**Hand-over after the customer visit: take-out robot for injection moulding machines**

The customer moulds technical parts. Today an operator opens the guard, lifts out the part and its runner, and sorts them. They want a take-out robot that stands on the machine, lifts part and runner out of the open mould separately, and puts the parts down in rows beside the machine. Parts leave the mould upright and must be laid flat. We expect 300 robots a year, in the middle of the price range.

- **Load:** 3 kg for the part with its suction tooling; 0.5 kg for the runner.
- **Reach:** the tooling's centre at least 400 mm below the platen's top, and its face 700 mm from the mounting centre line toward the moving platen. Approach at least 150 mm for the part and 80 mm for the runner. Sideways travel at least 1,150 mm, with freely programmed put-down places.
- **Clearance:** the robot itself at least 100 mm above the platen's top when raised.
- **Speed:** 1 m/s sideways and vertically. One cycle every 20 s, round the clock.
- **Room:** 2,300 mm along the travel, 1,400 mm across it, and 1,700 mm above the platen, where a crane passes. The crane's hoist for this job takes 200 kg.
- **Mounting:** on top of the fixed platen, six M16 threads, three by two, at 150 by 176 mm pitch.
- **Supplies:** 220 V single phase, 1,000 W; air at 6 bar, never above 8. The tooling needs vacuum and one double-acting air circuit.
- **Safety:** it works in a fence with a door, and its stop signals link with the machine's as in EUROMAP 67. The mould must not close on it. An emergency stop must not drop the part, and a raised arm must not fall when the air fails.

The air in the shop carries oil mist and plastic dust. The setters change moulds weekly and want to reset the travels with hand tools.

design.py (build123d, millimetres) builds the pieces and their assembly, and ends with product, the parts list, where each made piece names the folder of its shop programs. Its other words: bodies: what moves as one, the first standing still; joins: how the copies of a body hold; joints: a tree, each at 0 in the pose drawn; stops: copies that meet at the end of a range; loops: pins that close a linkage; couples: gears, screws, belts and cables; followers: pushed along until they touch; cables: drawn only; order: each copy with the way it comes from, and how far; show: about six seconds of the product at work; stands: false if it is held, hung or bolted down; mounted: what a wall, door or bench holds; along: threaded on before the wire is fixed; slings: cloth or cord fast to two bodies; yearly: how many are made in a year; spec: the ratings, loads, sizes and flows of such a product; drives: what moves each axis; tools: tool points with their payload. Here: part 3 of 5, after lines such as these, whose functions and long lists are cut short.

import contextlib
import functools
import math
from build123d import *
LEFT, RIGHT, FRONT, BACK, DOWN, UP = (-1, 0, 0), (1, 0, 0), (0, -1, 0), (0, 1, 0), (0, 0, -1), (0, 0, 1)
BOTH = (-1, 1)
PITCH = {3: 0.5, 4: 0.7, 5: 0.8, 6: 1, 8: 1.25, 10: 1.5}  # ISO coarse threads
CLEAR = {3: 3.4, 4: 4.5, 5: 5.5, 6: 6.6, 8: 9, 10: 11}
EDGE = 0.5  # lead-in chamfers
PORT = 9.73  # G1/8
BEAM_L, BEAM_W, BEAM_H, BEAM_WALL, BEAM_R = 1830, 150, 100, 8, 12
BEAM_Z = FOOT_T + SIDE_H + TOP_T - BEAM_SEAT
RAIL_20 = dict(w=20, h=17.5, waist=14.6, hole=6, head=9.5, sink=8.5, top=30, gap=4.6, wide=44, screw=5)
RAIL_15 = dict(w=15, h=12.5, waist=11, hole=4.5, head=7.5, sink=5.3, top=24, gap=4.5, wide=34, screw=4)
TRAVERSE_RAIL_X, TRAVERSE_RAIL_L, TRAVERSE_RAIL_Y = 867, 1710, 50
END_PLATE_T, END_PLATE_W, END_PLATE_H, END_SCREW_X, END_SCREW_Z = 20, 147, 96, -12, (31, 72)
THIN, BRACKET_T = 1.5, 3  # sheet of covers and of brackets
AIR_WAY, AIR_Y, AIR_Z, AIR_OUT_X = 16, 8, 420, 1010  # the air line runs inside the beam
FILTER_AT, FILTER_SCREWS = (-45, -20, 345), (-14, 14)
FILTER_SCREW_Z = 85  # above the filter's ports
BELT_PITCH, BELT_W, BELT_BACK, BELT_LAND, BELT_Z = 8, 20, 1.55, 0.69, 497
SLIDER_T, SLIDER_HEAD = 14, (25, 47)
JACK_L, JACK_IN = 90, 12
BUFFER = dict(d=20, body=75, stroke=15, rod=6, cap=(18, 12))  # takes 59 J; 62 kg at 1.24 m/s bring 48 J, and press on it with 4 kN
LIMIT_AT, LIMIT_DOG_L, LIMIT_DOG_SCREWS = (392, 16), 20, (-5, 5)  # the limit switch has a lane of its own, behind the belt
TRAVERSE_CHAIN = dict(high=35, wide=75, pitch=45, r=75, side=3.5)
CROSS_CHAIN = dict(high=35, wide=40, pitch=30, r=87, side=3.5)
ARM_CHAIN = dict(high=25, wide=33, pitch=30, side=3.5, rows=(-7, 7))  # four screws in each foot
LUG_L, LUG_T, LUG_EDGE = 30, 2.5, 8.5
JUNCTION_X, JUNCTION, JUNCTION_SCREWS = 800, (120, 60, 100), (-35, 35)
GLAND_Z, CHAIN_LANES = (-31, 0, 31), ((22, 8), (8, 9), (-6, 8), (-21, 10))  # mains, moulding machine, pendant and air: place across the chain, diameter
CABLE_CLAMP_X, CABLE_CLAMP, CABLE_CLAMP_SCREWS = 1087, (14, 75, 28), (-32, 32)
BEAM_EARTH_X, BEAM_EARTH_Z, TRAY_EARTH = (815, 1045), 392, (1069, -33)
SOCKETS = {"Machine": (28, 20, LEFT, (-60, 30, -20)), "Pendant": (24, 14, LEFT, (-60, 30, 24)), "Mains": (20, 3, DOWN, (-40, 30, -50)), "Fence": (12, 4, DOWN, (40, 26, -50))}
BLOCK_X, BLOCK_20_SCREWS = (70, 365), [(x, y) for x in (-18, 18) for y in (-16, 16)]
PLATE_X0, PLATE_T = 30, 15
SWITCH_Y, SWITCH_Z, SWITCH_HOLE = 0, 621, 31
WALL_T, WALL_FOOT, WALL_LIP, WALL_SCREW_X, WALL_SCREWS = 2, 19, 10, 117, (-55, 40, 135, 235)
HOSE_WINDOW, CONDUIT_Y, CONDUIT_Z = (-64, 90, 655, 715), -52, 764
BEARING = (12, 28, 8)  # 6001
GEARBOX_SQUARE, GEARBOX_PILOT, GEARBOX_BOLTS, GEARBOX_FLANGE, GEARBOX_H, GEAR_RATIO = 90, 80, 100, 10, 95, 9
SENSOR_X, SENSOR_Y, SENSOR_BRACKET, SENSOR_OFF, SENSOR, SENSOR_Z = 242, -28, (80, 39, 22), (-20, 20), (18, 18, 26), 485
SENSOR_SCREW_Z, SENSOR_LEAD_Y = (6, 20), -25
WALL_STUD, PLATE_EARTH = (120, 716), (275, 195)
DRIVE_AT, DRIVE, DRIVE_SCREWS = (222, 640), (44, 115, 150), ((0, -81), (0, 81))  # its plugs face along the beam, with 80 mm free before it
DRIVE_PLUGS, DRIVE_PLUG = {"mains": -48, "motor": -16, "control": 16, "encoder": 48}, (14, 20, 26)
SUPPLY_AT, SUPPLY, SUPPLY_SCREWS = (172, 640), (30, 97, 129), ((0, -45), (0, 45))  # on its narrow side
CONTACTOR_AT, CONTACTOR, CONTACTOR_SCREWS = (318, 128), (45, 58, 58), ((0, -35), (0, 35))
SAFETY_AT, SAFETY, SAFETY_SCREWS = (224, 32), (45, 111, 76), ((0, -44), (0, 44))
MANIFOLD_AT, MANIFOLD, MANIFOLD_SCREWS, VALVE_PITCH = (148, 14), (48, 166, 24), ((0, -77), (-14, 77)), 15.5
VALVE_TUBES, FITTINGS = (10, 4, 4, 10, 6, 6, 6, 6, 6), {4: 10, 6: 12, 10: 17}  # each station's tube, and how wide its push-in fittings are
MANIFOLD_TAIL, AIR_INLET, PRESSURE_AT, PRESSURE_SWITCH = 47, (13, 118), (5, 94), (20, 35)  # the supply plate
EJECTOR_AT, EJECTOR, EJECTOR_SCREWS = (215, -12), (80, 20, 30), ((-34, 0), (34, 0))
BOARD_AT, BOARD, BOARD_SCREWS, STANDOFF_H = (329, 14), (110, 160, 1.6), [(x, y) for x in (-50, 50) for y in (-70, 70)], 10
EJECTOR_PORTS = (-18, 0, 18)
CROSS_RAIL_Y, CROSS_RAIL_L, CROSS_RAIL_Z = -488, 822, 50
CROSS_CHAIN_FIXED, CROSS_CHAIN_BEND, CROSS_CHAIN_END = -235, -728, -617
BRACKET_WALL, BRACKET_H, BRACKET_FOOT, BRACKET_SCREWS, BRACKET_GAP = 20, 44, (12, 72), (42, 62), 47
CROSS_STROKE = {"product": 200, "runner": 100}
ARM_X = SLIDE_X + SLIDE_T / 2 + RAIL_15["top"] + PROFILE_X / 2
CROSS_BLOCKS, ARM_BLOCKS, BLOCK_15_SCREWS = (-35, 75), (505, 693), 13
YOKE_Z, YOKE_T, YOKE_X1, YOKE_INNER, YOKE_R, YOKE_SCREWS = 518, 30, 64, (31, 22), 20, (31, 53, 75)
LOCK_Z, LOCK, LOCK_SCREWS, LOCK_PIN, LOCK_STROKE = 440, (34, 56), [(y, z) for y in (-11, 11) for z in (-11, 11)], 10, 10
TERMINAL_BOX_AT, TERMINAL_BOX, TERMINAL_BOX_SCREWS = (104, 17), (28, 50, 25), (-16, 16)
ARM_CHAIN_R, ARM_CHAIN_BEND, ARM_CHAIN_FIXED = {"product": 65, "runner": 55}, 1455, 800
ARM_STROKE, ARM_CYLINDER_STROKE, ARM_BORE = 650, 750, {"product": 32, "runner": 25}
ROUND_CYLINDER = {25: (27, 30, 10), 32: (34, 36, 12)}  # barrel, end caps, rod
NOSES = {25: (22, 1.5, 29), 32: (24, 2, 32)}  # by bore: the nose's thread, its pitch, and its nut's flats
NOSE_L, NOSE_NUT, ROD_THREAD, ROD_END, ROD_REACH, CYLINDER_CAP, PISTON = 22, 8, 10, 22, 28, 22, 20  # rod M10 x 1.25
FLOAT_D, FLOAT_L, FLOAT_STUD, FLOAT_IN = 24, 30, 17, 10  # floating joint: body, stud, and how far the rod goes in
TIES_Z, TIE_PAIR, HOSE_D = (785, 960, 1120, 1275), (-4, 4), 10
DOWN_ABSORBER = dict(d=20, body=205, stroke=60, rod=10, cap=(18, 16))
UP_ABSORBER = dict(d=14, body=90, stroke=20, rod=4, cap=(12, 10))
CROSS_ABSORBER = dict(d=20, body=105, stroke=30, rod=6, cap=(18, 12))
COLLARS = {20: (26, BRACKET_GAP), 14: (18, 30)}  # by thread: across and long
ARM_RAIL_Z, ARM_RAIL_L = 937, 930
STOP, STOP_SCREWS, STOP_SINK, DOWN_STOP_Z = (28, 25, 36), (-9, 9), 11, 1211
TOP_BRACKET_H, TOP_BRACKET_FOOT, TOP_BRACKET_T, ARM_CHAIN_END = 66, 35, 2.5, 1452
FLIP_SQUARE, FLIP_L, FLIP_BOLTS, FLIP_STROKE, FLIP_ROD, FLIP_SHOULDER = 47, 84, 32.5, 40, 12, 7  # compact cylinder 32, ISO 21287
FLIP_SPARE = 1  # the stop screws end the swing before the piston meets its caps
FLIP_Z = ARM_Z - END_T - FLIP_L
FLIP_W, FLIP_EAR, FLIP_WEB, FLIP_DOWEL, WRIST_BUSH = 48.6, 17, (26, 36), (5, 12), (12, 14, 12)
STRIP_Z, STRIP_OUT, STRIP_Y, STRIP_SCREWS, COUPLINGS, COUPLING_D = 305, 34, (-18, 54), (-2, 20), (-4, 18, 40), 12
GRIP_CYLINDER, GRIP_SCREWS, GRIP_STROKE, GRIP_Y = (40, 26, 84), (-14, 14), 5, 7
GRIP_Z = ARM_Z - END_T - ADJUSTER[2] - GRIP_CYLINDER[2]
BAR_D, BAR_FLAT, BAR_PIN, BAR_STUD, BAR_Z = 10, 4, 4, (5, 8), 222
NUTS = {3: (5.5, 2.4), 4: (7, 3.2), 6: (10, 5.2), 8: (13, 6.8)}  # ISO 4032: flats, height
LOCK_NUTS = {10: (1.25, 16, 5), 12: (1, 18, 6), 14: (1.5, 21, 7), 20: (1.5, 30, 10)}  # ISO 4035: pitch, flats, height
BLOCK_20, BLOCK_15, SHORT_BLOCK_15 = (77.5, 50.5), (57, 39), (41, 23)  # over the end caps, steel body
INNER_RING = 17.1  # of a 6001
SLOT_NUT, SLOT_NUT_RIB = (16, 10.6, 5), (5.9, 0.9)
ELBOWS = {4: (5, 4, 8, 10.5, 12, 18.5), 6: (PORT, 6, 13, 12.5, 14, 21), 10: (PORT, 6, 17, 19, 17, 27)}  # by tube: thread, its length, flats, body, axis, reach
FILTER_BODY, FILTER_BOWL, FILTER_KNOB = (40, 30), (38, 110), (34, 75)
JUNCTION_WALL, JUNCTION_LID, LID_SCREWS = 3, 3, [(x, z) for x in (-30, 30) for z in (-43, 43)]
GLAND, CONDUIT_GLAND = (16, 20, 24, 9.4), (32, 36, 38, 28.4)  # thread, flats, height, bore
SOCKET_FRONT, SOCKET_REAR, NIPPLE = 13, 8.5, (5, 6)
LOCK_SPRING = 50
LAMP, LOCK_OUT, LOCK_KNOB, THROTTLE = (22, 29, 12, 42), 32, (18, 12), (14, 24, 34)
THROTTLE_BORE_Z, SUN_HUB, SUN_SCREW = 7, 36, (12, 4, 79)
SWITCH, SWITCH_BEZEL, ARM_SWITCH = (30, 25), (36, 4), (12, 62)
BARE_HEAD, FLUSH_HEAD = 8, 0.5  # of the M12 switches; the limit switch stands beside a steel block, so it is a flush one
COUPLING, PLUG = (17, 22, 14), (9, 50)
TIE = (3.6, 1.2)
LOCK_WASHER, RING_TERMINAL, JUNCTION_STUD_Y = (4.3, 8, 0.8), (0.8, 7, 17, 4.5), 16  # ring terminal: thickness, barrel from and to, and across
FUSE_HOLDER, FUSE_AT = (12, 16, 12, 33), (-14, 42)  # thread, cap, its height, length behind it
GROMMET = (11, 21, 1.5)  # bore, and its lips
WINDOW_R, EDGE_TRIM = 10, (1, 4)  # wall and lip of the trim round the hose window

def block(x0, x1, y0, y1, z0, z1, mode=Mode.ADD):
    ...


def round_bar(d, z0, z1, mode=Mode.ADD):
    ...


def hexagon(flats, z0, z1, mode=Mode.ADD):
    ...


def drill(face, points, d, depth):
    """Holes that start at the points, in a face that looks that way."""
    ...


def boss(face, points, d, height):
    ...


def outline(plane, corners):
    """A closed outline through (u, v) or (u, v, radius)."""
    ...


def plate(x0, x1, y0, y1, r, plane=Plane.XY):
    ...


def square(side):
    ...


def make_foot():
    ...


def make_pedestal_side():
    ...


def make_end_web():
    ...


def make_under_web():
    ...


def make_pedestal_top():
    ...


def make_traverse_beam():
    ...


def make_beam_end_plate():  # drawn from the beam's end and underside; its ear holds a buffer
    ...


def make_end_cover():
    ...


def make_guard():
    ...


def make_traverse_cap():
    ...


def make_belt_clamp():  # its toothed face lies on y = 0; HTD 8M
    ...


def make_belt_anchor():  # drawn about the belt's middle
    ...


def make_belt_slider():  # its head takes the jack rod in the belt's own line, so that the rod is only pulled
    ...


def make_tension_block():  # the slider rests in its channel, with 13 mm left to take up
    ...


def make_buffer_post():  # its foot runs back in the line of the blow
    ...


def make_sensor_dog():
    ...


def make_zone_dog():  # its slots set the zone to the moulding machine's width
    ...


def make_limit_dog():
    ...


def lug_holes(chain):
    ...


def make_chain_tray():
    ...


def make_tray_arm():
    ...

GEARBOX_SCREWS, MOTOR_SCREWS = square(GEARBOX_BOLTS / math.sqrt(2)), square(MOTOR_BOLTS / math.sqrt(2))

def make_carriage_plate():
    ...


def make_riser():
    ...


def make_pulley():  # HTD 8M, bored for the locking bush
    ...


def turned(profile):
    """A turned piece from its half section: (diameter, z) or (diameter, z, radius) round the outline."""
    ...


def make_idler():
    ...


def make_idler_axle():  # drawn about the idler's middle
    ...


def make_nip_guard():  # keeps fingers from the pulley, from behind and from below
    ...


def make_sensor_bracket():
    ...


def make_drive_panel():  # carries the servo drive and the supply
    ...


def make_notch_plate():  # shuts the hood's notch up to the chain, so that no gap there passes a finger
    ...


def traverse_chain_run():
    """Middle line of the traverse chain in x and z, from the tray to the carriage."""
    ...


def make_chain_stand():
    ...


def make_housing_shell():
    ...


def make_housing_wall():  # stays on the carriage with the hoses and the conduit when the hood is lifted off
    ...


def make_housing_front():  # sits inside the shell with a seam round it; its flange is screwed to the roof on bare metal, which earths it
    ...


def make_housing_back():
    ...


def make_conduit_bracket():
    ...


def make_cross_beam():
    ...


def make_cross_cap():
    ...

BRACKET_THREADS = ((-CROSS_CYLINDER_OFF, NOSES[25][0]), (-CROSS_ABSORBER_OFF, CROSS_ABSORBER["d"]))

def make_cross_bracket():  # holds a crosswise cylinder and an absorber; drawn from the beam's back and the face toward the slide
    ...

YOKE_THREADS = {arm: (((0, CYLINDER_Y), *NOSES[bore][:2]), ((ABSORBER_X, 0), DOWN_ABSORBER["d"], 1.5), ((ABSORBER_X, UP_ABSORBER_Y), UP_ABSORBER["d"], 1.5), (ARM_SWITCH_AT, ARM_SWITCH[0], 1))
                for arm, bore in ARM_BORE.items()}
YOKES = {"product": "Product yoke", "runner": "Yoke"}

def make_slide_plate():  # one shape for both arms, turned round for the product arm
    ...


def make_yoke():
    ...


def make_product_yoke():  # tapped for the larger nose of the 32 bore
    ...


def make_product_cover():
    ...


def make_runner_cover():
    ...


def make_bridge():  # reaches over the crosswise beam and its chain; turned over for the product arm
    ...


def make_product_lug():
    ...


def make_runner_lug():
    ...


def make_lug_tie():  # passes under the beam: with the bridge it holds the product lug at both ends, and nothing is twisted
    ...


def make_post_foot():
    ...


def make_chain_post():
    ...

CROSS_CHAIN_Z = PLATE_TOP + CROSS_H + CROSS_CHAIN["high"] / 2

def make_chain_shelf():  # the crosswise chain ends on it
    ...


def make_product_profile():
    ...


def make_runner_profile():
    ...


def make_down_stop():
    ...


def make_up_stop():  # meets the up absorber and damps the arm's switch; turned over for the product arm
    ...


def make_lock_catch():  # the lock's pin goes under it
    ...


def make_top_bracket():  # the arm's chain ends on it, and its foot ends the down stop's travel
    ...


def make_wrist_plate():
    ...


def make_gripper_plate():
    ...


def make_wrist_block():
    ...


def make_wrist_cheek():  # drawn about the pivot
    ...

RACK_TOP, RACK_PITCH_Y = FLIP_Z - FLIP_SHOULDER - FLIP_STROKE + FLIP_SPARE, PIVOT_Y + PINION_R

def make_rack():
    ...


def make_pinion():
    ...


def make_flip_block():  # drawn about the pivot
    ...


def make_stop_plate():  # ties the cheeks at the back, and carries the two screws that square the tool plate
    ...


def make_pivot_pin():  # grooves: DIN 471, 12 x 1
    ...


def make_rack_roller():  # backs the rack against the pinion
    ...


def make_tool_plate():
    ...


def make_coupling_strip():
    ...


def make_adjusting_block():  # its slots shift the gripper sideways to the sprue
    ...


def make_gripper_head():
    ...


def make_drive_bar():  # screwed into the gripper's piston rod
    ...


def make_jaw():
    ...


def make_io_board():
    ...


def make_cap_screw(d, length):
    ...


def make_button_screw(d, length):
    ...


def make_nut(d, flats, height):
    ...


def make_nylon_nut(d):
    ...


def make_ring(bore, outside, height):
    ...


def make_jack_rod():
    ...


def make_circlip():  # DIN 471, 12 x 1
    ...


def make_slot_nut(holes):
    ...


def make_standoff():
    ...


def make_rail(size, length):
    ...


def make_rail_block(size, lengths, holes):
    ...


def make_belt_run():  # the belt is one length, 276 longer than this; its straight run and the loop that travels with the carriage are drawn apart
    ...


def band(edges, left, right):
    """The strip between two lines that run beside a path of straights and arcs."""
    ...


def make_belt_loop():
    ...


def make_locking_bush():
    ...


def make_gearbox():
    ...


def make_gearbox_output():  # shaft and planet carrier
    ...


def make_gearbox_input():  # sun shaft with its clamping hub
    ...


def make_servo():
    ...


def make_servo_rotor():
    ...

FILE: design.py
# ---------------------------------------------------------------- bought: drag chains

def make_drag_chain(chain, edges, lugs):  # its links are drawn as one piece
    """A chain along a path in x and y; lugs: on which hand of the path each end's foot lies."""
    half, wide, path = chain["high"] / 2, chain["wide"] / 2, Wire(edges)
    count = round(path.length / chain["pitch"])
    at = lambda t: Location(path @ t, (0, 0, math.degrees(math.atan2((path % t).Y, (path % t).X))))
    ends = [(Plane(at(t)), way, hand) for t, way, hand in ((0, -1, lugs[0]), (1, 1, lugs[1]))]
    feet = [[(0, hand * half), (way * LUG_L, hand * half), (way * LUG_L, hand * (half - LUG_T)), (0, hand * (half - LUG_T))] for _, way, hand in ends]
    with BuildPart() as side:
        with BuildSketch():
            add([band(edges, half, half), *[outline(end, [*foot[:3], (way * 12, foot[2][1]), (0, -hand * half)]) for (end, way, hand), foot in zip(ends, feet)]])
            with Locations(*[at(k / count) for k in range(1, count)]):
                with Locations((0, half), (0, -half)):
                    Rectangle(2.5, 0.9 * half, mode=Mode.SUBTRACT)
                Circle(0.25 * half, mode=Mode.SUBTRACT)
        extrude(amount=chain["side"])
    with BuildPart() as links:
        with BuildSketch(Plane.XY.offset(1 - wide)):  # crossbars and feet
            with Locations(*[at((k + 0.5) / count) for k in range(count)]), Locations((0, 0.85 * half), (0, -0.85 * half)):
                Rectangle(0.6 * chain["pitch"], 2)
            for (end, *_), foot in zip(ends, feet):
                add(outline(end, foot))
        extrude(amount=2 * wide - 2)
        for end, way, hand in ends:
            drill(end.y_dir * hand, [end.from_local_coords((way * LUG_L / 2 + u, hand * half, v)) for u in chain.get("rows", [0]) for v in lug_holes(chain)], CLEAR[4], LUG_T)
        with Locations((0, 0, -wide), (0, 0, wide - chain["side"])):
            add(side.part)
    return links.part


def hairpin(start, heading, out, r, back):
    with BuildLine() as run:
        first = Line(start, Vector(start) + Vector(heading) * out)
        bend = JernArc(first @ 1, heading, r, -180)
        last = Line(bend @ 1, bend @ 1 - Vector(heading) * back)
    return [e.edge() for e in (first, bend, last)]


def make_traverse_chain():
    return make_drag_chain(TRAVERSE_CHAIN, traverse_chain_run(), (-1, 1))


def make_cross_chain():
    return make_drag_chain(CROSS_CHAIN, hairpin((CROSS_CHAIN_FIXED, CROSS_CHAIN_Z), (-1, 0), CROSS_CHAIN_FIXED - CROSS_CHAIN_BEND, CROSS_CHAIN["r"], CROSS_CHAIN_END - CROSS_CHAIN_BEND), (1, -1))


def make_arm_chain(arm):
    r = ARM_CHAIN_R[arm]
    return make_drag_chain(ARM_CHAIN, hairpin((ARM_X - 2 * r, ARM_CHAIN_FIXED), (0, 1), ARM_CHAIN_BEND - ARM_CHAIN_FIXED, r, ARM_CHAIN_BEND - ARM_CHAIN_END), (1, 1))


# ---------------------------------------------------------------- bought: air

def cylinder_length(stroke):
    return stroke + 2 * CYLINDER_CAP + PISTON


def cylinder_ports(bore, stroke):
    return [(ROUND_CYLINDER[bore][1] / 2, 0, z) for z in (CYLINDER_CAP / 2, cylinder_length(stroke) - CYLINDER_CAP / 2)]


def make_cylinder(bore, stroke):  # its shoulder lies on z = 0, and the rod leaves toward -z
    (barrel, cap, rod), length = ROUND_CYLINDER[bore], cylinder_length(stroke)
    near, far, nose = CYLINDER_CAP, length - CYLINDER_CAP, NOSES[bore][0]
    with BuildPart() as cylinder:
        add(turned([(rod + 0.1, -NOSE_L), (nose - 2, -NOSE_L), (nose, 1 - NOSE_L), (nose, 0), (cap, 0), (cap, near), (barrel, near), (barrel, far), (cap, far), (cap, length - 1), (cap - 2, length), (0, length),
                    (0, far), (bore, far), (bore, near), (rod + 0.1, near)]))
        for (x, _, z), inward in zip(cylinder_ports(bore, stroke), (DOWN, UP)):
            drill(RIGHT, [(x, 0, z)], PORT, 8)
            drill(inward, [(x - 7, 0, z)], 2, CYLINDER_CAP / 2)
    return cylinder.part


def make_piston_rod(bore, stroke, reach):  # drawn home
    rod, top, tip = ROUND_CYLINDER[bore][2], cylinder_length(stroke) - CYLINDER_CAP, -reach - ROD_END
    return turned([(0, tip), (ROD_THREAD - 1, tip), (ROD_THREAD, tip + EDGE), (ROD_THREAD, -reach), (rod, EDGE - reach), (rod, top - PISTON), (bore - 0.1, top - PISTON), (bore - 0.1, top), (0, top)])


def make_floating_joint():  # its body begins on z = 0, and its stud points down; the ball inside is not drawn
    with BuildPart() as coupling:
        add(turned([(0, -FLOAT_STUD), (ROD_THREAD - 1, -FLOAT_STUD), (ROD_THREAD, EDGE - FLOAT_STUD), (ROD_THREAD, 0), (FLOAT_D, 0, 2), (FLOAT_D, FLOAT_L - 8, 2), (0, FLOAT_L - 8)]))
        hexagon(17, FLOAT_L - 8, FLOAT_L)
        drill(UP, [(0, 0, FLOAT_L)], ROD_THREAD, FLOAT_IN + 2)
    return coupling.part


def make_absorber(size):  # its mouth lies on z = 0
    d, rod, floor = size["d"], size["rod"], -size["stroke"] - 14
    return turned([(rod + 0.1, 0), (d - 2, 0), (d, -1), (d, 1 - size["body"]), (d - 2, -size["body"]), (0, -size["body"]), (0, floor), (rod + 4.1, floor), (rod + 4.1, -6), (rod + 0.1, -6)])


def make_plunger(size):  # drawn out
    rod, out, (cap, height) = size["rod"], size["stroke"], size["cap"]
    return turned([(0, -14), (rod + 4, -14), (rod + 4, -6), (rod, -6), (rod, out), (cap, out), (cap, out + height, 2), (0, out + height)])


def make_elbow(tube):  # the tube goes in from +x
    d, long, flats, body, axis, reach = ELBOWS[tube]
    with BuildPart() as elbow:
        round_bar(d, -long, 0)
        hexagon(flats, 0, 4)
        round_bar(body - 1, 4, axis)
        boss(RIGHT, [(-body / 2 + 0.2, 0, axis)], body, reach - 2.5 + body / 2 - 0.2)
        boss(RIGHT, [(0, 0, axis)], tube + 4, reach)
        drill(RIGHT, [(reach, 0, axis)], tube + 0.2, reach - 4)
        drill(RIGHT, [(reach, 0, axis)], tube / 2, reach + 1)
        round_bar(tube / 2 - 0.4, -long, axis, Mode.SUBTRACT)
        if d == PORT:  # the throttle's slotted needle
            top = axis + body / 2 + 5
            round_bar(8, axis + body / 2 - 2, top)
            block(-0.5, 0.5, -4, 4, top - 1.5, top, Mode.SUBTRACT)
    return elbow.part


LOCK_PORT = (LOCK[0] / 2, 0, 8 - LOCK[1])


def make_lock():  # a spring drives its pin out, air draws it back; it is screwed on at z = 0
    half, length = LOCK[0] / 2, LOCK[1]
    with BuildPart() as lock:
        extrude(plate(-half, half, -half, half, 3), -length)
        add(turned([(0, 0), (LOCK_PIN + 0.1, 0), (LOCK_PIN + 0.1, -16), (20, -16), (20, -24 - LOCK_STROKE), (6.1, -24 - LOCK_STROKE), (6.1, -length), (0, -length)]), mode=Mode.SUBTRACT)
        drill(UP, [(x, y, 0) for x, y in LOCK_SCREWS], 4, 10)
        drill(RIGHT, [LOCK_PORT], 5, 5)
        drill(DOWN, [(half - 4, 0, LOCK_PORT[2])], 2, 32)
        drill(RIGHT, [(half - 3, 0, -17)], 2, 6)
    return lock.part


def make_lock_pin():  # with the knob that frees the arm by hand
    (knob, high), rear = LOCK_KNOB, -LOCK[1] - 1
    return turned([(0, LOCK_OUT), (LOCK_PIN - 2, LOCK_OUT), (LOCK_PIN, LOCK_OUT - 1), (LOCK_PIN, -16), (19.9, -16), (19.9, -24), (6, -24), (6, rear), (knob, rear, 2), (knob, rear - high, 5), (0, rear - high)])


def make_throttle():  # the hose goes through along x
    body, length, height = THROTTLE
    with BuildPart() as throttle:
        add(turned([(0, -8), (6, -8), (6, 0), (body, 0), (body, height - 16), (6, height - 16), (6, height - 7), (10, height - 7), (10, height), (0, height)]))
        boss(RIGHT, [(-length / 2, 0, THROTTLE_BORE_Z)], body - 3, length)
        drill(RIGHT, [(length / 2, 0, THROTTLE_BORE_Z)], 4.2, length)
    return throttle.part


def make_tie(bore):  # round a cylinder and its hose
    (width, thick), r = TIE, ROUND_CYLINDER[bore][0] / 2
    with BuildPart() as tie:
        for grow, mode in ((thick, Mode.ADD), (0, Mode.SUBTRACT)):
            big, small, far = r + grow, HOSE_D / 2 + grow, r + HOSE_D / 2
            lean = Vector((big - small) / far, math.sqrt(1 - ((big - small) / far) ** 2))
            upper = [lean * big, lean * small + Vector(far, 0)]
            lower = [Vector(p.X, -p.Y) for p in upper]
            with BuildSketch() as loop:
                with BuildLine():
                    ThreePointArc(upper[0], (-big, 0), lower[0])
                    ThreePointArc(upper[1], (far + small, 0), lower[1])
                    Line(*upper)
                    Line(*lower)
                make_face()
            extrude(loop.sketch, width / 2, both=True, mode=mode)
        block(r + HOSE_D + 0.2, r + HOSE_D + 5, -2.5, 2.5, -2.5, 2.5)
    return tie.part


FLIP_PORTS = [(-FLIP_SQUARE / 2, 0, z) for z in (12, FLIP_L - 12)]


def make_wrist_cylinder():  # the rod leaves z = 0 downward
    half = FLIP_SQUARE / 2
    with BuildPart() as cylinder:
        extrude(plate(-half, half, -half, half, 5), FLIP_L)
        for y in (-7, 7):  # grooves for the reed switches
            block(y - 2, y + 2, -half, 4 - half, 0, FLIP_L, Mode.SUBTRACT)
        round_bar(32, 16, 28 + FLIP_STROKE, Mode.SUBTRACT)
        round_bar(FLIP_ROD + 0.1, 0, 16, Mode.SUBTRACT)
        drill(UP, [(x, y, FLIP_L) for x, y in square(FLIP_BOLTS)], 5.1, FLIP_L)
        drill(LEFT, FLIP_PORTS, PORT, 7)
        drill(DOWN, [(-15, 0, FLIP_PORTS[0][2])], 3.4, 5)
        drill(UP, [(-15, 0, FLIP_PORTS[1][2])], 3.4, 5)
    return cylinder.part


def female_rod(bore, rod, piston, tip, screw, depth):
    return turned([(0, tip + depth), (screw, tip + depth), (screw, tip), (rod, tip), (rod, piston[0]), (bore - 0.1, piston[0]), (bore - 0.1, piston[1]), (0, piston[1])])


def make_wrist_rod():  # drawn out
    return female_rod(32, FLIP_ROD, (16 + FLIP_SPARE, 28 + FLIP_SPARE), RACK_TOP - FLIP_Z, 8, 14)


def make_reed_switch():
    with BuildPart() as switch:
        block(-2, 2, -1, 4, -11, 11)
    return switch.part


GRIP_PORTS = [(0, -GRIP_CYLINDER[1] / 2, z) for z in (28, 61)]

def make_gripper_cylinder():
    width, deep, length = GRIP_CYLINDER
    with BuildPart() as cylinder:
        extrude(plate(-width / 2, width / 2, -deep / 2, deep / 2, 2), length)
        round_bar(20, 36, 48 + GRIP_STROKE, Mode.SUBTRACT)
        round_bar(BAR_D + 0.1, 0, 36, Mode.SUBTRACT)
        for face, z in ((DOWN, 0), (UP, length)):
            drill(face, [(x, 0, z) for x in GRIP_SCREWS], 4, 10)
        drill(FRONT, GRIP_PORTS, 5, 5.5)
        drill(DOWN, [(0, -8, GRIP_PORTS[0][2])], 2, 9)
        drill(UP, [(0, -8, GRIP_PORTS[1][2])], 2, 9)
        block(width / 2 - 4, width / 2, -2, 2, 0, length, Mode.SUBTRACT)  # groove for the reed switch
    return cylinder.part


def make_gripper_rod():  # drawn home
    return female_rod(20, BAR_D, (36 + GRIP_STROKE, 48 + GRIP_STROKE), BAR_Z - GRIP_Z, BAR_STUD[0], BAR_STUD[1] + 2)


def make_coupling():  # a bulkhead coupling; its hexagon lies on z = 0
    flats, above, below = COUPLING
    with BuildPart() as coupling:
        hexagon(flats, 0, 8)
        round_bar(13, 8, above)
        round_bar(COUPLING_D, -below, 0)
        round_bar(6.2, -below, above, Mode.SUBTRACT)
    return coupling.part


def make_plug():
    d, length = PLUG
    return turned([(0, 12), (6.2, 12), (6.2, 0), (d - 2, 0), (d - 2, -length / 2), (d + 2, -length / 2 - 2), (d + 2, -length, 2), (0, -length)])


def make_filter():  # filter-regulator with its gauge and wall bracket; the origin is between its ports
    (side, high), (bowl, deep), (knob, top) = FILTER_BODY, FILTER_BOWL, FILTER_KNOB
    wall = -END_PLATE_T - FILTER_AT[0]
    with BuildPart() as unit:
        extrude(plate(-side / 2, side / 2, -side / 2, side / 2, 4), high / 2, both=True)
        add(turned([(0, -deep - 14), (10, -deep - 14), (10, -deep), (bowl, -deep, 12), (bowl, 0), (knob, 0), (knob, top, 3), (0, top)]))
        boss(LEFT, [(-side / 2, 0, 0)], 28, 9)
        block(wall - 2, wall, -side / 2, side / 2, -high / 2, FILTER_SCREW_Z + 8)
        block(side / 2 - 1, wall, -12, 12, -12, 12)
        drill(LEFT, [(wall - 2, y, FILTER_SCREW_Z) for y in FILTER_SCREWS], CLEAR[5], 2)
        for s in BOTH:  # the air comes in from below and leaves upward
            y = s * (AIR_Y - FILTER_AT[1])
            boss((0, s, 0), [(0, 0, 0)], 13, abs(y))
            boss((0, 0, s), [(0, y, -8 * s)], 17, 26)
            drill((0, 0, s), [(0, y, 18 * s)], HOSE_D + 0.2, 16)
        inlet = (0, FILTER_AT[1] - AIR_Y, -18)
        boss(DOWN, [inlet], 17, 40)  # the hand slide valve, which shuts the air off and vents the robot
        drill(UP, [inlet], HOSE_D + 0.2, 40)
    return unit.part


VALVE_Y = [(k - (len(VALVE_TUBES) - 1) / 2) * VALVE_PITCH for k in range(len(VALVE_TUBES))]
VALVE_TOP, VALVE_PORTS_X = MANIFOLD[2] + 34, (-15, 3)


def make_manifold():  # the stations with large fittings stand between stations with small ones
    width, length, height = MANIFOLD
    with BuildPart() as manifold:
        block(-width / 2, width / 2, -length / 2, length / 2 + MANIFOLD_TAIL, 0, height)
        with Locations(*[(0, y, (height + VALVE_TOP) / 2) for y in VALVE_Y]):
            Box(width, VALVE_PITCH - 0.5, VALVE_TOP - height)
            with Locations((width / 2 - 6, 0, 24)):  # coils
                Box(12, VALVE_PITCH - 2, 16)
        for tube, ports in [*[(tube, [(x, y, VALVE_TOP) for x in VALVE_PORTS_X]) for tube, y in zip(VALVE_TUBES, VALVE_Y)], (HOSE_D, [(*AIR_INLET, height)])]:
            boss(UP, ports, FITTINGS[tube], 6)
            drill(UP, [(x, y, z + 6) for x, y, z in ports], tube + 0.2, 14)
        drill(UP, [(x, y, height) for x, y in MANIFOLD_SCREWS], CLEAR[4], height)
        drill(UP, [(*PRESSURE_AT, height)], PORT, 9)
    return manifold.part


def make_pressure_switch():
    d, height = PRESSURE_SWITCH
    with BuildPart() as switch:
        round_bar(PORT, -7, 0)
        hexagon(17, 0, 8)
        round_bar(d, 8, height)
    return switch.part


def make_ejector():
    length, width, height = EJECTOR
    with BuildPart() as ejector:
        extrude(plate(-length / 2, length / 2, -width / 2, width / 2, 3), height)
        drill(UP, [(x, y, height) for x, y in EJECTOR_SCREWS], CLEAR[4], height)
        drill(UP, [(x, 0, height) for x in EJECTOR_PORTS], 6.2, 14)
    return ejector.part


# ---------------------------------------------------------------- bought: electrics

def panel_unit(size, screws):
    """A case that stands on y = 0, with a screw tab above and below and a smaller raised block in front."""
    width, deep, height = size
    with BuildPart() as case:
        block(-width / 2, width / 2, 0, deep - 12, -height / 2, height / 2)
        block(4 - width / 2, width / 2 - 4, deep - 12, deep, 8 - height / 2, height / 2 - 8)
        block(-10, 10, 0, 2, screws[0][1] - 6, screws[1][1] + 6)
        drill(BACK, [(x, 2, z) for x, z in screws], CLEAR[4], 2)
    return case.part


def make_servo_drive():
    width, deep, height = DRIVE
    with BuildPart() as drive:
        add(panel_unit(DRIVE, DRIVE_SCREWS))
        with Locations(*[(4 - width / 2, y, 0) for y in range(12, deep - 30, 8)]):  # cooling fins
            Box(8, 5, height, mode=Mode.SUBTRACT)
        with Locations(*[(0, deep + DRIVE_PLUG[1] / 2, z) for z in DRIVE_PLUGS.values()]):
            Box(*DRIVE_PLUG)
    return drive.part


def make_contactor():
    return panel_unit(CONTACTOR, CONTACTOR_SCREWS)


def make_safety_relay():
    return panel_unit(SAFETY, SAFETY_SCREWS)


def make_supply():
    width, deep, height = SUPPLY
    with BuildPart() as supply:
        block(-width / 2, width / 2, 0, deep, -height / 2, height / 2)
        block(-width / 2, 2, 16, deep - 8, height / 2 - 14, height / 2, Mode.SUBTRACT)  # terminals
        drill(FRONT, [(x, 0, z) for x, z in SUPPLY_SCREWS], 3, 4)
    return supply.part


def make_traverse_switch():  # it senses downward from z = 0
    width, deep, height = SENSOR
    with BuildPart() as switch:
        extrude(plate(-width / 2, width / 2, 0, deep, 1.5), height)
        drill(BACK, [(0, deep, z) for z in SENSOR_SCREW_Z], 3.2, deep)
    return switch.part


def make_arm_switch(head):
    d, length = ARM_SWITCH
    return turned([(0, 0), (d - 1.5, 0), (d - 1.5, head), (d, head), (d, length), (0, length)])


def make_lamp():
    d, collar, front, deep = LAMP
    return turned([(0, -deep), (d - 2, -deep), (d - 2, -14), (d, -14), (d, 0), (collar, 0), (collar, 4), (collar - 4, 4), (collar - 4, front, 4), (0, front)])


def make_vacuum_switch():  # snaps into the wall; its bezel lies on z = 0
    (side, deep), (bezel, thick) = SWITCH, SWITCH_BEZEL
    with BuildPart() as switch:
        block(-side / 2, side / 2, -side / 2, side / 2, -deep, 0)
        extrude(plate(-bezel / 2, bezel / 2, -bezel / 2, bezel / 2, 2), thick)
        block(-11, 11, -2, 11, thick - 0.5, thick, Mode.SUBTRACT)
        boss(UP, [(x, -9, thick) for x in (-8, 0, 8)], 5, 1)
        for s in BOTH:  # sprung catches
            edge = s * SWITCH_HOLE / 2
            block(s * (side / 2 - 3), s * side / 2, -6, 6, 4 - deep, 0, Mode.SUBTRACT)
            extrude(outline(Plane.XZ, [(s * (side / 2 - 1), 4 - deep), (s * side / 2, 4 - deep), (edge + s * 0.6, -THIN - 0.05), (edge, -THIN - 0.05), (edge, -0.5), (edge - s, -0.5)]), 5, both=True)
    return switch.part


def make_junction_box():  # it stands on y = 0
    (length, deep, height), wall = JUNCTION, JUNCTION_WALL
    x, z, y = length / 2, height / 2, deep - JUNCTION_LID
    with BuildPart() as box:
        extrude(plate(-x, x, -z, z, 5, Plane.XZ), -y)
        extrude(plate(wall - x, x - wall, wall - z, z - wall, 2, Plane.XZ.offset(-wall)), -y, mode=Mode.SUBTRACT)
        boss(FRONT, [(u, y, v) for u, v in LID_SCREWS], 10, 12)
        drill(BACK, [(u, y, v) for u, v in LID_SCREWS], 4, 10)
        drill(BACK, [(u, wall, 0) for u in JUNCTION_SCREWS], CLEAR[5], wall)
        drill(BACK, [(BEAM_EARTH_X[0] - JUNCTION_X, wall, BEAM_EARTH_Z - BEAM_Z - BEAM_H / 2)], CLEAR[4], wall)
        for shell, _, face, at in SOCKETS.values():
            drill(face, [at], shell + 0.2, wall)
        drill(RIGHT, [(x, deep / 2, v) for v in GLAND_Z], GLAND[0] + 0.2, wall)
        drill(DOWN, [(0, JUNCTION_STUD_Y, -z)], CLEAR[4], wall)
        drill(DOWN, [(*FUSE_AT, -z)], FUSE_HOLDER[0] + 0.3, wall)
    return box.part


def make_fuse_holder():  # its cap lies on z = 0, and is opened from outside
    d, cap, front, deep = FUSE_HOLDER
    return turned([(0, -deep), (d - 2, -deep), (d - 2, -12), (d, -12), (d, 0), (cap, 0), (cap, front, 2), (0, front)])


def make_ring_terminal():  # its barrel points along x
    (bore, outside, _), (thick, start, end, barrel) = LOCK_WASHER, RING_TERMINAL
    with BuildPart() as lug:
        round_bar(outside, 0, thick)
        block(0, start + 1, -1.8, 1.8, 0, thick)
        boss(RIGHT, [(start, 0, thick / 2)], barrel, end - start)
        round_bar(bore, 0, thick, Mode.SUBTRACT)
    return lug.part


def make_grommet():  # the wall's outer face lies on z = 0
    bore, lip, thick = GROMMET
    return turned([(bore, thick), (lip, thick), (lip, 0), (AIR_WAY, 0), (AIR_WAY, -BEAM_WALL), (AIR_WAY + 2, -BEAM_WALL), (AIR_WAY - 1, -BEAM_WALL - 2 * thick), (bore, -BEAM_WALL - 2 * thick)])


def make_edge_trim():
    (y0, y1, z0, z1), (wall, lip) = HOSE_WINDOW, EDGE_TRIM
    window = lambda out, x: plate(y0 - out, y1 + out, z0 - out, z1 + out, WINDOW_R + out, Plane.YZ.offset(x))
    with BuildPart() as trim:
        extrude(window(0, 0), WALL_T)
        for x in (-wall, WALL_T):
            extrude(window(lip, x), wall)
        extrude(window(-wall, -wall), WALL_T + 2 * wall, mode=Mode.SUBTRACT)
    return trim.part


def make_junction_lid():
    x, z = JUNCTION[0] / 2, JUNCTION[2] / 2
    with BuildPart() as lid:
        extrude(plate(-x, x, -z, z, 5, Plane.XZ), -JUNCTION_LID)
        drill(BACK, [(u, JUNCTION_LID, v) for u, v in LID_SCREWS], CLEAR[4], JUNCTION_LID)
    return lid.part


def make_socket(d, poles):  # its flange lies behind the wall, on z = 0; the plug comes from +z
    flange, inner = d + 4, poles // 3 * (poles > 9)
    with BuildPart() as socket:
        add(turned([(0, -SOCKET_REAR), (d, -SOCKET_REAR), (d, -2.5), (flange, -2.5), (flange, 0), (d, 0), (d, SOCKET_FRONT), (d - 3, SOCKET_FRONT), (d - 3, 1), (0, 1)]))
        for r, count in ((0.3 * d if inner else 0.22 * d, poles - inner), (0.15 * d, inner)):
            if count:
                with Locations((0, 0, 5)), PolarLocations(r, count):
                    Cylinder(1 if poles == 3 else 0.5, 10)
        block(-1.1, 1.1, d / 2 - 2, d / 2 - 0.9, 1, SOCKET_FRONT, Mode.SUBTRACT)  # keyway
    return socket.part


def make_cable_clamp():  # takes the pull off the cables where they enter the traverse chain
    length, width, height = CABLE_CLAMP
    with BuildPart() as clamp:
        block(-length / 2, length / 2, -width / 2, width / 2, 0, height)
        for y, d in CHAIN_LANES:
            drill(RIGHT, [(length / 2, y, TRAVERSE_CHAIN["high"] / 2)], d + 0.2, length)
        drill(DOWN, [(0, y, 0) for y in CABLE_CLAMP_SCREWS], 4, 11)
    return clamp.part


def make_gland(size):  # its hexagon lies on z = 0
    d, flats, height, bore = size
    with BuildPart() as gland:
        hexagon(flats, 0, height / 4)
        add(turned([(0, -10), (d, -10), (d, height / 3), (flats, height / 3), (flats, height, (flats - bore) / 3), (0, height)]))
        round_bar(bore, -10, height, Mode.SUBTRACT)
    return gland.part


def make_terminal_box():
    width, length, height = TERMINAL_BOX
    with BuildPart() as box:
        extrude(plate(-width / 2, width / 2, -length / 2, length / 2, 3), height)
        chamfer(box.edges().group_by(Axis.Z)[-1], 1.5)
        drill(DOWN, [(0, y, 0) for y in TERMINAL_BOX_SCREWS], 4, 10)
    return box.part


# ---------------------------------------------------------------- list of pieces

SHAPES, PIECES = {}, {}
PLATE_STEEL, SHEET, ALUMINIUM, EXTRUSION, C45 = "mild steel S235", "steel DC01", "aluminium 6061-T6", "aluminium 6063-T6", "steel C45"
PAINT, BLUE, ANODISED, GREY, BLACK, ZINC, BLACKENED = "#e4e6e8 paint", "#1b4a9c plastic", "#d9dbde aluminium", "#9a9da1 aluminium", "black plastic", "zinc steel", "blackened steel"


@functools.cache
def shape(name):
    make, sizes = SHAPES[name]
    return make(*sizes)


def made(material, finish, *makers):
    for make in makers:
        folder = make.__name__.removeprefix("make_")
        name = folder.replace("_", " ").capitalize().replace("Io ", "IO ")
        SHAPES[name], PIECES[name] = (make, ()), {"folder": folder, "material": material, "finish": finish}


def standard(name, designation, finish, make, *sizes):
    SHAPES[name], PIECES[name] = (make, sizes), {"bought": designation, "finish": finish}
    return name


def bought(name, sold_as, material, finish, grams, make, *sizes, threads=(), **words):
    standard(name, sold_as, finish, make, *sizes)
    PIECES[name].update(material=material, grams=round(grams, 1), **words, **({"threads": list(threads)} if threads else {}))


def male(d, z0, z1, pitch=None):
    return {"male": True, "d": d, "pitch": pitch or PITCH[d], "from": [0, 0, z0], "to": [0, 0, z1]}


def tapped(face, points, d, depth, pitch=None):
    return [{"male": False, "d": d, "pitch": pitch or PITCH[d], "from": list(p), "to": list(Vector(p) - Vector(face) * depth)} for p in points]


made(PLATE_STEEL, PAINT, make_foot, make_pedestal_side, make_end_web, make_under_web, make_pedestal_top, make_traverse_beam, make_beam_end_plate, make_tray_arm, make_post_foot)
made(SHEET, PAINT, make_end_cover, make_guard, make_chain_tray, make_nip_guard, make_notch_plate, make_housing_wall, make_housing_shell, make_housing_front, make_housing_back, make_conduit_bracket,
     make_product_cover, make_runner_cover, make_chain_post, make_chain_shelf, make_top_bracket)
made(SHEET, ZINC, make_sensor_dog, make_zone_dog, make_limit_dog, make_sensor_bracket, make_drive_panel, make_chain_stand, make_coupling_strip)
made("ABS", BLUE, make_traverse_cap, make_cross_cap)
made(EXTRUSION, ANODISED, make_cross_beam, make_product_profile, make_runner_profile)
made(ALUMINIUM, ANODISED, make_belt_clamp, make_belt_anchor, make_belt_slider, make_tension_block, make_buffer_post, make_carriage_plate, make_riser, make_idler,
     make_cross_bracket, make_slide_plate, make_yoke, make_product_yoke, make_bridge, make_product_lug, make_runner_lug, make_lug_tie, make_down_stop, make_wrist_plate, make_gripper_plate, make_adjusting_block, make_gripper_head)
made("aluminium 7075-T6", ANODISED, make_pulley)  # the locking bush stretches its hub with 200 MPa
made(ALUMINIUM, GREY, make_wrist_block, make_wrist_cheek, make_stop_plate, make_flip_block, make_tool_plate)
made(C45, BLACKENED, make_idler_axle, make_lock_catch, make_rack, make_pinion, make_pivot_pin, make_rack_roller, make_drive_bar)
made(C45, ZINC, make_up_stop, make_jaw)
made("FR4", "green", make_io_board)
for arm, name in YOKES.items():
    PIECES[name]["threads"] = [t for at, d, pitch in YOKE_THREADS[arm] for t in tapped(UP, [(*at, YOKE_T / 2)], d, YOKE_T, pitch)]
PIECES["Cross bracket"]["threads"] = [t for x, d in BRACKET_THREADS for t in tapped(FRONT, [(x, 0, 0)], d, BRACKET_WALL, 1.5)]
PIECES["Belt slider"]["threads"] = tapped(RIGHT, [(SLIDER_HEAD[1], -BELT_BACK, 0)], 8, JACK_IN + 1)
PIECES["Carriage plate"]["threads"] = tapped(UP, [(*LIMIT_AT, PLATE_T)], ARM_SWITCH[0], PLATE_T, 1) + tapped(UP, [(*PLATE_EARTH, PLATE_T)], 4, PLATE_T)
PIECES["Traverse beam"]["threads"] = tapped(BACK, [(x, BEAM_W / 2, BEAM_EARTH_Z - BEAM_Z) for x in BEAM_EARTH_X], 4, BEAM_WALL)

for label, size, length in (("Traverse rail", RAIL_20, TRAVERSE_RAIL_L), ("Cross rail", RAIL_15, CROSS_RAIL_L), ("Arm rail", RAIL_15, ARM_RAIL_L)):
    bought(label, f"profile rail {size['w']}, {length} long", "hardened steel", "steel", 0.0063 * size["w"] * size["h"] * length, make_rail, size, length)
for label, kind, size, lengths, holes, grams in (("Traverse block", "standard, 17.8 kN", RAIL_20, BLOCK_20, BLOCK_20_SCREWS, 300), ("Arm block", "low, 7.8 kN", RAIL_15, BLOCK_15, square(2 * BLOCK_15_SCREWS), 150),
                                                 ("Cross block", "low and short, 5.3 kN", RAIL_15, SHORT_BLOCK_15, [(0, s * BLOCK_15_SCREWS) for s in BOTH], 90)):
    bought(label, f"ball carriage for profile rail {size['w']}, {kind}", "hardened steel", "#3a3c3e steel", grams, make_rail_block, size, lengths, holes,
           threads=tapped(UP, [(x, y, size["top"]) for x, y in holes], size["screw"], size["screw"] + 1))

BELT, GEARBOX, SERVO = "timing belt HTD 8M, 20 wide, open, with high-flex steel cords", "planetary gearbox 80, 9:1, 45 N m", "AC servo motor 220 V 400 W, 1.27 N m, 3000 rpm, with 17-bit encoder"
bought("Belt run", BELT, "TPU", "white plastic", 210, make_belt_run, flexible=True)
bought("Belt loop", BELT, "TPU", "white plastic", 20, make_belt_loop, flexible=True)
bought("Gearbox", GEARBOX, "aluminium", "aluminium", 1500, make_gearbox, threads=tapped(UP, [(x, y, GEARBOX_H) for x, y in MOTOR_SCREWS], 5, 12))
bought("Gearbox output", GEARBOX, "steel", "steel", 650, make_gearbox_output)
bought("Gearbox input", GEARBOX, "steel", "steel", 150, make_gearbox_input, threads=tapped(BACK, [(SUN_SCREW[0], -0.5, SUN_SCREW[2])], 4, 10))
bought("Servo motor", SERVO, "aluminium", "black paint", 1000, make_servo)
bought("Servo rotor", SERVO, "steel", "steel", 350, make_servo_rotor)
bought("Locking bush", "keyless locking bush 19 x 47, 270 N m", "steel", BLACKENED, 240, make_locking_bush)
standard("Inner ring", "BEARING 6001", "steel", make_ring, BEARING[0], INNER_RING, BEARING[2])
standard("Outer ring", "BEARING 6001", "steel", make_ring, INNER_RING + 0.1, *BEARING[1:])
standard("Jack rod", f"ROD M8x{JACK_L}", ZINC, make_jack_rod)
bought("Circlip", "shaft circlip DIN 471 12 x 1, groove 11.5 x 1.1", "spring steel", BLACKENED, 0.5, make_circlip, flexible=True)
for label, holes in (("Slot nut", (0,)), ("Double slot nut", STOP_SCREWS)):
    bought(label, f"sliding T-slot nut, slot 6, {len(holes)} x M6, steel", "mild steel", ZINC, 6 * len(holes), make_slot_nut, holes, threads=tapped(UP, [(x, 0, SLOT_NUT_RIB[1]) for x in holes], 6, SLOT_NUT_RIB[1] + SLOT_NUT[2]))
bought("Standoff", "brass spacer M3, 10 long, with stud", "brass", "brass", 2, make_standoff, threads=[male(3, 0, -6), *tapped(UP, [(0, 0, STANDOFF_H)], 3, 6)])
bought("Wrist bush", "wrapped composite bush 12 x 14 x 12", "mild steel strip with sintered bronze and PTFE lining", "tin-plated steel", 3.7, make_ring, WRIST_BUSH[0], WRIST_BUSH[1] + 0.03, WRIST_BUSH[2])

bought("Traverse chain", "drag chain 25 x 63, radius 75, with end brackets", "PA6", BLACK, 1150, make_traverse_chain, flexible=True)
bought("Cross chain", "drag chain 25 x 32, radius 75, with end brackets", "PA6", BLACK, 620, make_cross_chain, flexible=True)

ARMS = ("product", "runner")
ROD_SEAT = LOCK_NUTS[ROD_THREAD][2] + FLOAT_L  # from what a rod drives to the far end of its floating joint
ARM_ROD_REACH = ROD_REACH + 56  # a longer rod, so that the piston stays 50 from either end
for arm in ARMS:
    Arm = arm.capitalize()
    bought(f"{Arm} chain", "drag chain 18 x 26, radius 55, with end brackets", "PA6", BLACK, 380, make_arm_chain, arm, flexible=True)
    bought(f"{Arm} tie", "cable tie 3.6 x 200", "PA6", BLACK, 0.8, make_tie, ARM_BORE[arm], flexible=True)
    for use, bore, stroke, reach in (("cross", 25, CROSS_STROKE[arm], ROD_REACH), ("arm", ARM_BORE[arm], ARM_CYLINDER_STROKE, ARM_ROD_REACH)):
        sold_as = f"round air cylinder {bore} x {stroke}, double acting, magnetic piston, 10 bar"
        bought(f"{Arm} {use} cylinder", sold_as, "stainless steel", "#d4d6d8 steel", bore * (5.6 + 0.024 * stroke), make_cylinder, bore, stroke,
               threads=[male(NOSES[bore][0], 0, -NOSE_L, NOSES[bore][1]), *tapped(RIGHT, cylinder_ports(bore, stroke), PORT, 8, 0.907)])
        bought(f"{Arm} {use} rod", sold_as, "steel", "chrome", 0.0062 * ROUND_CYLINDER[bore][2] ** 2 * (cylinder_length(stroke) + reach) + 20, make_piston_rod, bore, stroke, reach,
               threads=[male(ROD_THREAD, -reach, -reach - ROD_END, 1.25)])
for d, pitch, flats in NOSES.values():
    bought(f"Nose nut M{d}", f"cylinder nut M{d} x {pitch}", "steel", ZINC, d, make_nut, d, flats, NOSE_NUT, threads=tapped(UP, [(0, 0, NOSE_NUT)], d, NOSE_NUT, pitch))
bought("Floating joint", "floating joint for a piston rod M10 x 1.25, 1 mm and 5 degrees each way, 2.5 kN", "steel", "nickel", 80, make_floating_joint,
       threads=[male(ROD_THREAD, 0, -FLOAT_STUD, 1.25), *tapped(UP, [(0, 0, FLOAT_L)], ROD_THREAD, FLOAT_IN + 2, 1.25)])
for d, (outside, length) in COLLARS.items():
    bought(f"Stop collar M{d}", f"stop collar for a shock absorber, M{d} x 1.5, {length} long", "steel", "nickel", 0.0062 * (outside ** 2 - d ** 2) * length, make_ring, d, outside, length, threads=tapped(UP, [(0, 0, length)], d, length, 1.5))
for label, size in (("Down", DOWN_ABSORBER), ("Up", UP_ABSORBER), ("Cross", CROSS_ABSORBER), ("Buffer", BUFFER)):
    sold_as = f"hydraulic shock absorber M{size['d']} x 1.5, stroke {size['stroke']}, with return spring" + ", 59 J, with its own end stop" * (size is BUFFER)
    bought(f"{label} absorber", sold_as, "steel", "nickel", 0.004 * size["d"] ** 2 * size["body"], make_absorber, size, threads=[male(size["d"], 0, -size["body"], 1.5)])
    bought(f"{label} plunger", sold_as, "steel", BLACKENED, 0.006 * size["rod"] ** 2 * (size["stroke"] + 14) + 3, make_plunger, size)
for tube, (d, long, *_) in ELBOWS.items():
    bought(f"Elbow {tube}", f"push-in elbow {'M5' if d == 5 else 'G1/8 with one-way exhaust throttle'} for {tube} mm tube, 10 bar", "PBT and brass", BLACK, 2 * tube, make_elbow, tube, threads=[male(d, 0, -long, 0.8 if d == 5 else 0.907)])
LOCK_UNIT, WRIST_UNIT = f"locking air cylinder 20 x 10, extended by a spring of {LOCK_SPRING} N", f"compact air cylinder 32 x {FLIP_STROKE} with two reed switches"
GRIP_UNIT = "free-mount air cylinder 20 x 5 with a teachable magnetic position switch, hysteresis 0.1 mm"  # a 3 mm sprue holds the piston 0.5 mm off its empty place
bought("Lock cylinder", LOCK_UNIT, "aluminium", ANODISED, 140, make_lock, threads=tapped(UP, [(x, y, 0) for x, y in LOCK_SCREWS], 4, 10) + tapped(RIGHT, [LOCK_PORT], 5, 5))
bought("Lock pin", LOCK_UNIT, "steel", BLACKENED, 60, make_lock_pin)
bought("Wrist cylinder", WRIST_UNIT, "aluminium", ANODISED, 260, make_wrist_cylinder, threads=tapped(LEFT, FLIP_PORTS, PORT, 7, 0.907))
bought("Wrist rod", WRIST_UNIT, "steel", "chrome", 70, make_wrist_rod, threads=tapped(DOWN, [(0, 0, RACK_TOP - FLIP_Z)], 8, 14))
bought("Wrist switch", WRIST_UNIT, "PBT", BLACK, 4, make_reed_switch)
bought("Gripper cylinder", GRIP_UNIT, "aluminium", ANODISED, 170, make_gripper_cylinder,
       threads=tapped(DOWN, [(x, 0, 0) for x in GRIP_SCREWS], 4, 10) + tapped(UP, [(x, 0, GRIP_CYLINDER[2]) for x in GRIP_SCREWS], 4, 10) + tapped(FRONT, GRIP_PORTS, 5, 5.5))
bought("Gripper rod", GRIP_UNIT, "steel", "chrome", 35, make_gripper_rod, threads=tapped(DOWN, [(0, 0, BAR_Z - GRIP_Z)], BAR_STUD[0], BAR_STUD[1] + 2))
bought("Gripper switch", GRIP_UNIT, "PBT", BLACK, 4, make_reed_switch)
bought("Throttle", "in-line one-way throttle for 4 mm tube, with M6 stud", "PBT and brass", BLACK, 20, make_throttle, threads=[male(6, 0, -8)])
bought("Tool coupling", "bulkhead quick coupling M12 x 1 for 6 mm tube", "brass", "nickel", 22, make_coupling, threads=[male(COUPLING_D, 0, -COUPLING[2], 1)])
bought("Tool plug", "blanking plug 6 mm with grip", "POM", BLACK, 4, make_plug)
bought("Filter regulator", "air filter-regulator 1/4, 0.5 to 8 bar, with gauge, bracket and lockable shut-off and vent valve", "aluminium", "#303234 paint", 480, make_filter)
bought("Valve manifold", "valve manifold with silencers and hand overrides: five 5/3 valves with two coils and pilot-operated check valves, one detented 5/2, one 5/2, two double 3/2; 24 V DC 1.5 W", "aluminium", "#c9ccd0 paint", 1700,
       make_manifold, threads=tapped(UP, [(*PRESSURE_AT, MANIFOLD[2])], PORT, 9, 0.907))
bought("Pressure switch", "air pressure switch G1/8, opens below 3.5 bar, 24 V 3 A", "brass", BLACK, 45, make_pressure_switch, threads=[male(PORT, 0, -7, 0.907)])
bought("Ejector", "vacuum ejector, 1.5 mm nozzle, with filter", "POM", BLACK, 70, make_ejector)

bought("Servo drive", "AC servo drive 220 V 400 W, 2.8 A, 8.4 A peak, RS-485, with braking resistor, dynamic brake and finger-safe plugs", "aluminium", "#2b2d30 plastic", 900, make_servo_drive)
bought("Power supply", "switching power supply 24 V 100 W in a metal case, fused, with terminal cover", "aluminium", "aluminium", 340, make_supply, threads=tapped(FRONT, [(x, 0, z) for x, z in SUPPLY_SCREWS], 3, 4))
bought("Contactor", "contactor 9 A with mirror contact, finger-safe, coil 24 V DC 3 W", "PA6", "#8e9296 plastic", 230, make_contactor)
bought("Safety relay", "safety relay 24 V DC 3 W, two channels with cross-fault detection, monitored reset, instant and 0.5 s delayed contacts of 5 A", "PA6", "#e0c020 plastic", 360, make_safety_relay)
bought("Limit switch", "inductive proximity switch M12, flush, 4 mm, NPN, normally closed, 24 V", "brass", "#1f5fb0 plastic", 30, make_arm_switch, FLUSH_HEAD, threads=[male(ARM_SWITCH[0], FLUSH_HEAD, ARM_SWITCH[1], 1)])
bought("Traverse switch", "inductive proximity switch 18 x 18, 5 mm, NPN, 24 V", "PBT", "#1f5fb0 plastic", 25, make_traverse_switch)
bought("Arm switch", "inductive proximity switch M12, 4 mm, NPN, 24 V", "brass", "#1f5fb0 plastic", 30, make_arm_switch, BARE_HEAD, threads=[male(ARM_SWITCH[0], BARE_HEAD, ARM_SWITCH[1], 1)])

LAMP_UNIT = "panel lamp with buzzer, 22 mm, LED, 24 V, orange"
bought("Lamp", LAMP_UNIT, "PC", "#f07f1a plastic", 18, make_lamp, threads=[male(LAMP[0], 0, -14, 1.5)])
bought("Lamp nut", "plastic nut M22 x 1.5 for panel devices", "PA6", BLACK, 2, make_nut, LAMP[0], 26, 5, threads=tapped(UP, [(0, 0, 5)], LAMP[0], 5, 1.5))
bought("Vacuum switch", "digital vacuum switch 30 x 30, 24 V, with panel clip", "PBT", "#8e9296 plastic", 45, make_vacuum_switch)
bought("Junction box", "die-cast enclosure 120 x 100 x 60", "aluminium", PAINT, 330, make_junction_box, threads=tapped(BACK, [(x, JUNCTION[1] - JUNCTION_LID, z) for x, z in LID_SCREWS], 4, 10))
bought("Junction lid", "lid of enclosure 120 x 100", "aluminium", PAINT, 115, make_junction_lid)
for label, (d, poles, *_) in SOCKETS.items():
    bought(f"{label} socket", f"circular panel connector {d} mm, keyed, {poles} poles, " + ("250 V 10 A, earth first" if label == "Mains" else "60 V 4 A"), "zinc alloy", "nickel", d * d / 22, make_socket, d, poles, threads=[male(d, 0, SOCKET_FRONT, 1)])
    bought(f"{label} socket nut", f"panel nut M{d} x 1", "brass", "nickel", d / 7, make_nut, d, d + 3, 3, threads=tapped(UP, [(0, 0, 3)], d, 3, 1))
bought("Cable clamp", "strain relief block for a drag chain, four cables of 8 to 10 mm", "PA6", BLACK, 30, make_cable_clamp, threads=tapped(DOWN, [(0, y, 0) for y in CABLE_CLAMP_SCREWS], 4, 11))
for label, size in (("Cable gland", GLAND), ("Conduit gland", CONDUIT_GLAND)):
    bought(label, f"{label.lower()} M{size[0]} x 1.5, nylon", "PA6", BLACK, size[0] ** 2 / 40, make_gland, size, threads=[male(size[0], 0, -10, 1.5)])
    bought(f"{label} nut", f"gland locknut M{size[0]} x 1.5, nylon", "PA6", BLACK, size[0] / 8, make_nut, size[0], size[1] + 2, 5, threads=tapped(UP, [(0, 0, 5)], size[0], 5, 1.5))
bought("Earth lug", "bare cable lug DIN 46234, M4, for 2.5 mm2", "copper", "tin-plated steel", 1, make_ring_terminal)
bought("Lock washer", "serrated lock washer M4, DIN 6798 A", "spring steel", ZINC, 0.2, make_ring, *LOCK_WASHER)
bought("Fuse holder", "panel fuse holder 5 x 20 with slow fuse 6.3 A, 250 V", "PA6", BLACK, 8, make_fuse_holder, threads=[male(FUSE_HOLDER[0], 0, -12, 1)])
bought("Grommet", "rubber grommet for a 16 mm hole, 16 x 11, 8 mm wall", "rubber", "black rubber", 1.5, make_grommet)
bought("Edge trim", "rubber edge trim, U section for 2 mm sheet, 410 long", "rubber", "black rubber", 6, make_edge_trim, flexible=True)
bought("Terminal box", "sensor distribution box, 6 inputs, 24 V", "PA6", "#8e9296 plastic", 55, make_terminal_box, threads=tapped(DOWN, [(0, y, 0) for y in TERMINAL_BOX_SCREWS], 4, 10))


# ---------------------------------------------------------------- where each copy stands, and the order of assembly

PLACES, BODIES, JOINS, ORDER, EARTH_LUGS = {}, {"frame": []}, [], [], {}
BENCHES = [ORDER]
JOINTS, STOPS, FOLLOWERS, COUPLES, DRIVES, SLINGS = [], [], [], [], [], []
HERE, OVER, ROUND = Location(), Rot(180, 0, 0), Rot(0, 0, 180)


def facing(face, point, x_dir=None):
    """The place of a piece whose z axis looks that way."""
    return Location(Plane(origin=point, x_dir=x_dir, z_dir=face))


def back(way):
    return tuple(-Vector(way))


def place(name, body, *where):
    """Adds copies of a piece to a body, and gives their names."""
    first = len(PLACES.setdefault(name, []))
    PLACES[name] += where
    copies = [f"{name}-{first + k + 1}" for k in range(len(where))]
    BODIES.setdefault(body, []).extend(copies)
    return copies


def fit(copies, way=None, travel=60):
    """One step of the order: the copies come from that way or by a list of moves, or are threaded or tied in place."""
    how = {"in_place": way} if isinstance(way, str) else {"path": way} if isinstance(way, list) else {"from": [round(v, 4) + 0 for v in way], "travel": travel} if way else {}
    BENCHES[-1].append({"put": copies, **how})
    return copies


def put(name, body, where, way=None, travel=60):
    copies = fit(place(name, body, *(where if isinstance(where, list) else [where])), way, travel)
    return copies if isinstance(where, list) else copies[0]


@contextlib.contextmanager
def bench(name, way=None, travel=60):
    """What is put inside is built aside, and then fitted as one."""
    BENCHES.append([])
    yield
    ORDER.append({"group": name, "steps": BENCHES.pop()})
    fit([f"@{name}"], way, travel)


def screws(body, d, length, face, points, button=False, travel=None, way=None):
    """In tapped holes they go in with medium threadlocker."""
    kind, norm, finish, make = ("Button", "ISO7380", ZINC, make_button_screw) if button else ("Cap", "ISO4762", BLACKENED, make_cap_screw)
    name = standard(f"{kind} screw M{d}x{length}", f"{norm} M{d}x{length}", finish, make, d, length)
    return put(name, body, [facing(face, p) for p in points], way or face, travel or length + 15)


def nuts(body, d, face, points, travel=20):
    return put(standard(f"Nut M{d}", f"ISO4032 M{d}", ZINC, make_nut, d, *NUTS[d]), body, [facing(face, p) for p in points], face, travel)


def nylon_nuts(body, d, face, points, travel=20):
    return put(standard(f"Nylon nut M{d}", f"ISO10511 M{d}", ZINC, make_nylon_nut, d), body, [facing(face, p) for p in points], face, travel)


def lock_nut(body, d, face, point, travel, corners=None):
    pitch, flats, height = LOCK_NUTS[d]
    return put(standard(f"Lock nut M{d}", f"ISO4035 M{d}x{pitch}", ZINC, make_nut, d, flats, height), body, facing(face, point, corners), face, travel)


def bolts(body, d, length, face, points, grip, button=False):
    """Screws with self-locking nuts behind a grip."""
    screws(body, d, length, face, points, button)
    nylon_nuts(body, d, back(face), [Vector(p) - Vector(face) * grip for p in points])


def earth_stud(name, body, face, point, grip, toward):
    """A screw through a wall, and behind it a lock washer, a nut, the earth wire's lug and a second nut."""
    inward = back(face)
    behind = lambda depth: Vector(point) + Vector(inward) * (grip + depth)
    screws(body, 4, 16, face, [point], button=True)
    put("Lock washer", body, facing(inward, behind(0)), inward, 20)
    nuts(body, 4, inward, [behind(LOCK_WASHER[2])])
    put("Earth lug", body, facing(inward, behind(LOCK_WASHER[2] + NUTS[4][1]), toward), inward, 20)
    nuts(body, 4, inward, [behind(LOCK_WASHER[2] + NUTS[4][1] + RING_TERMINAL[0])])
    EARTH_LUGS[name] = behind(LOCK_WASHER[2] + NUTS[4][1] + RING_TERMINAL[0] / 2) + Vector(toward) * RING_TERMINAL[2]
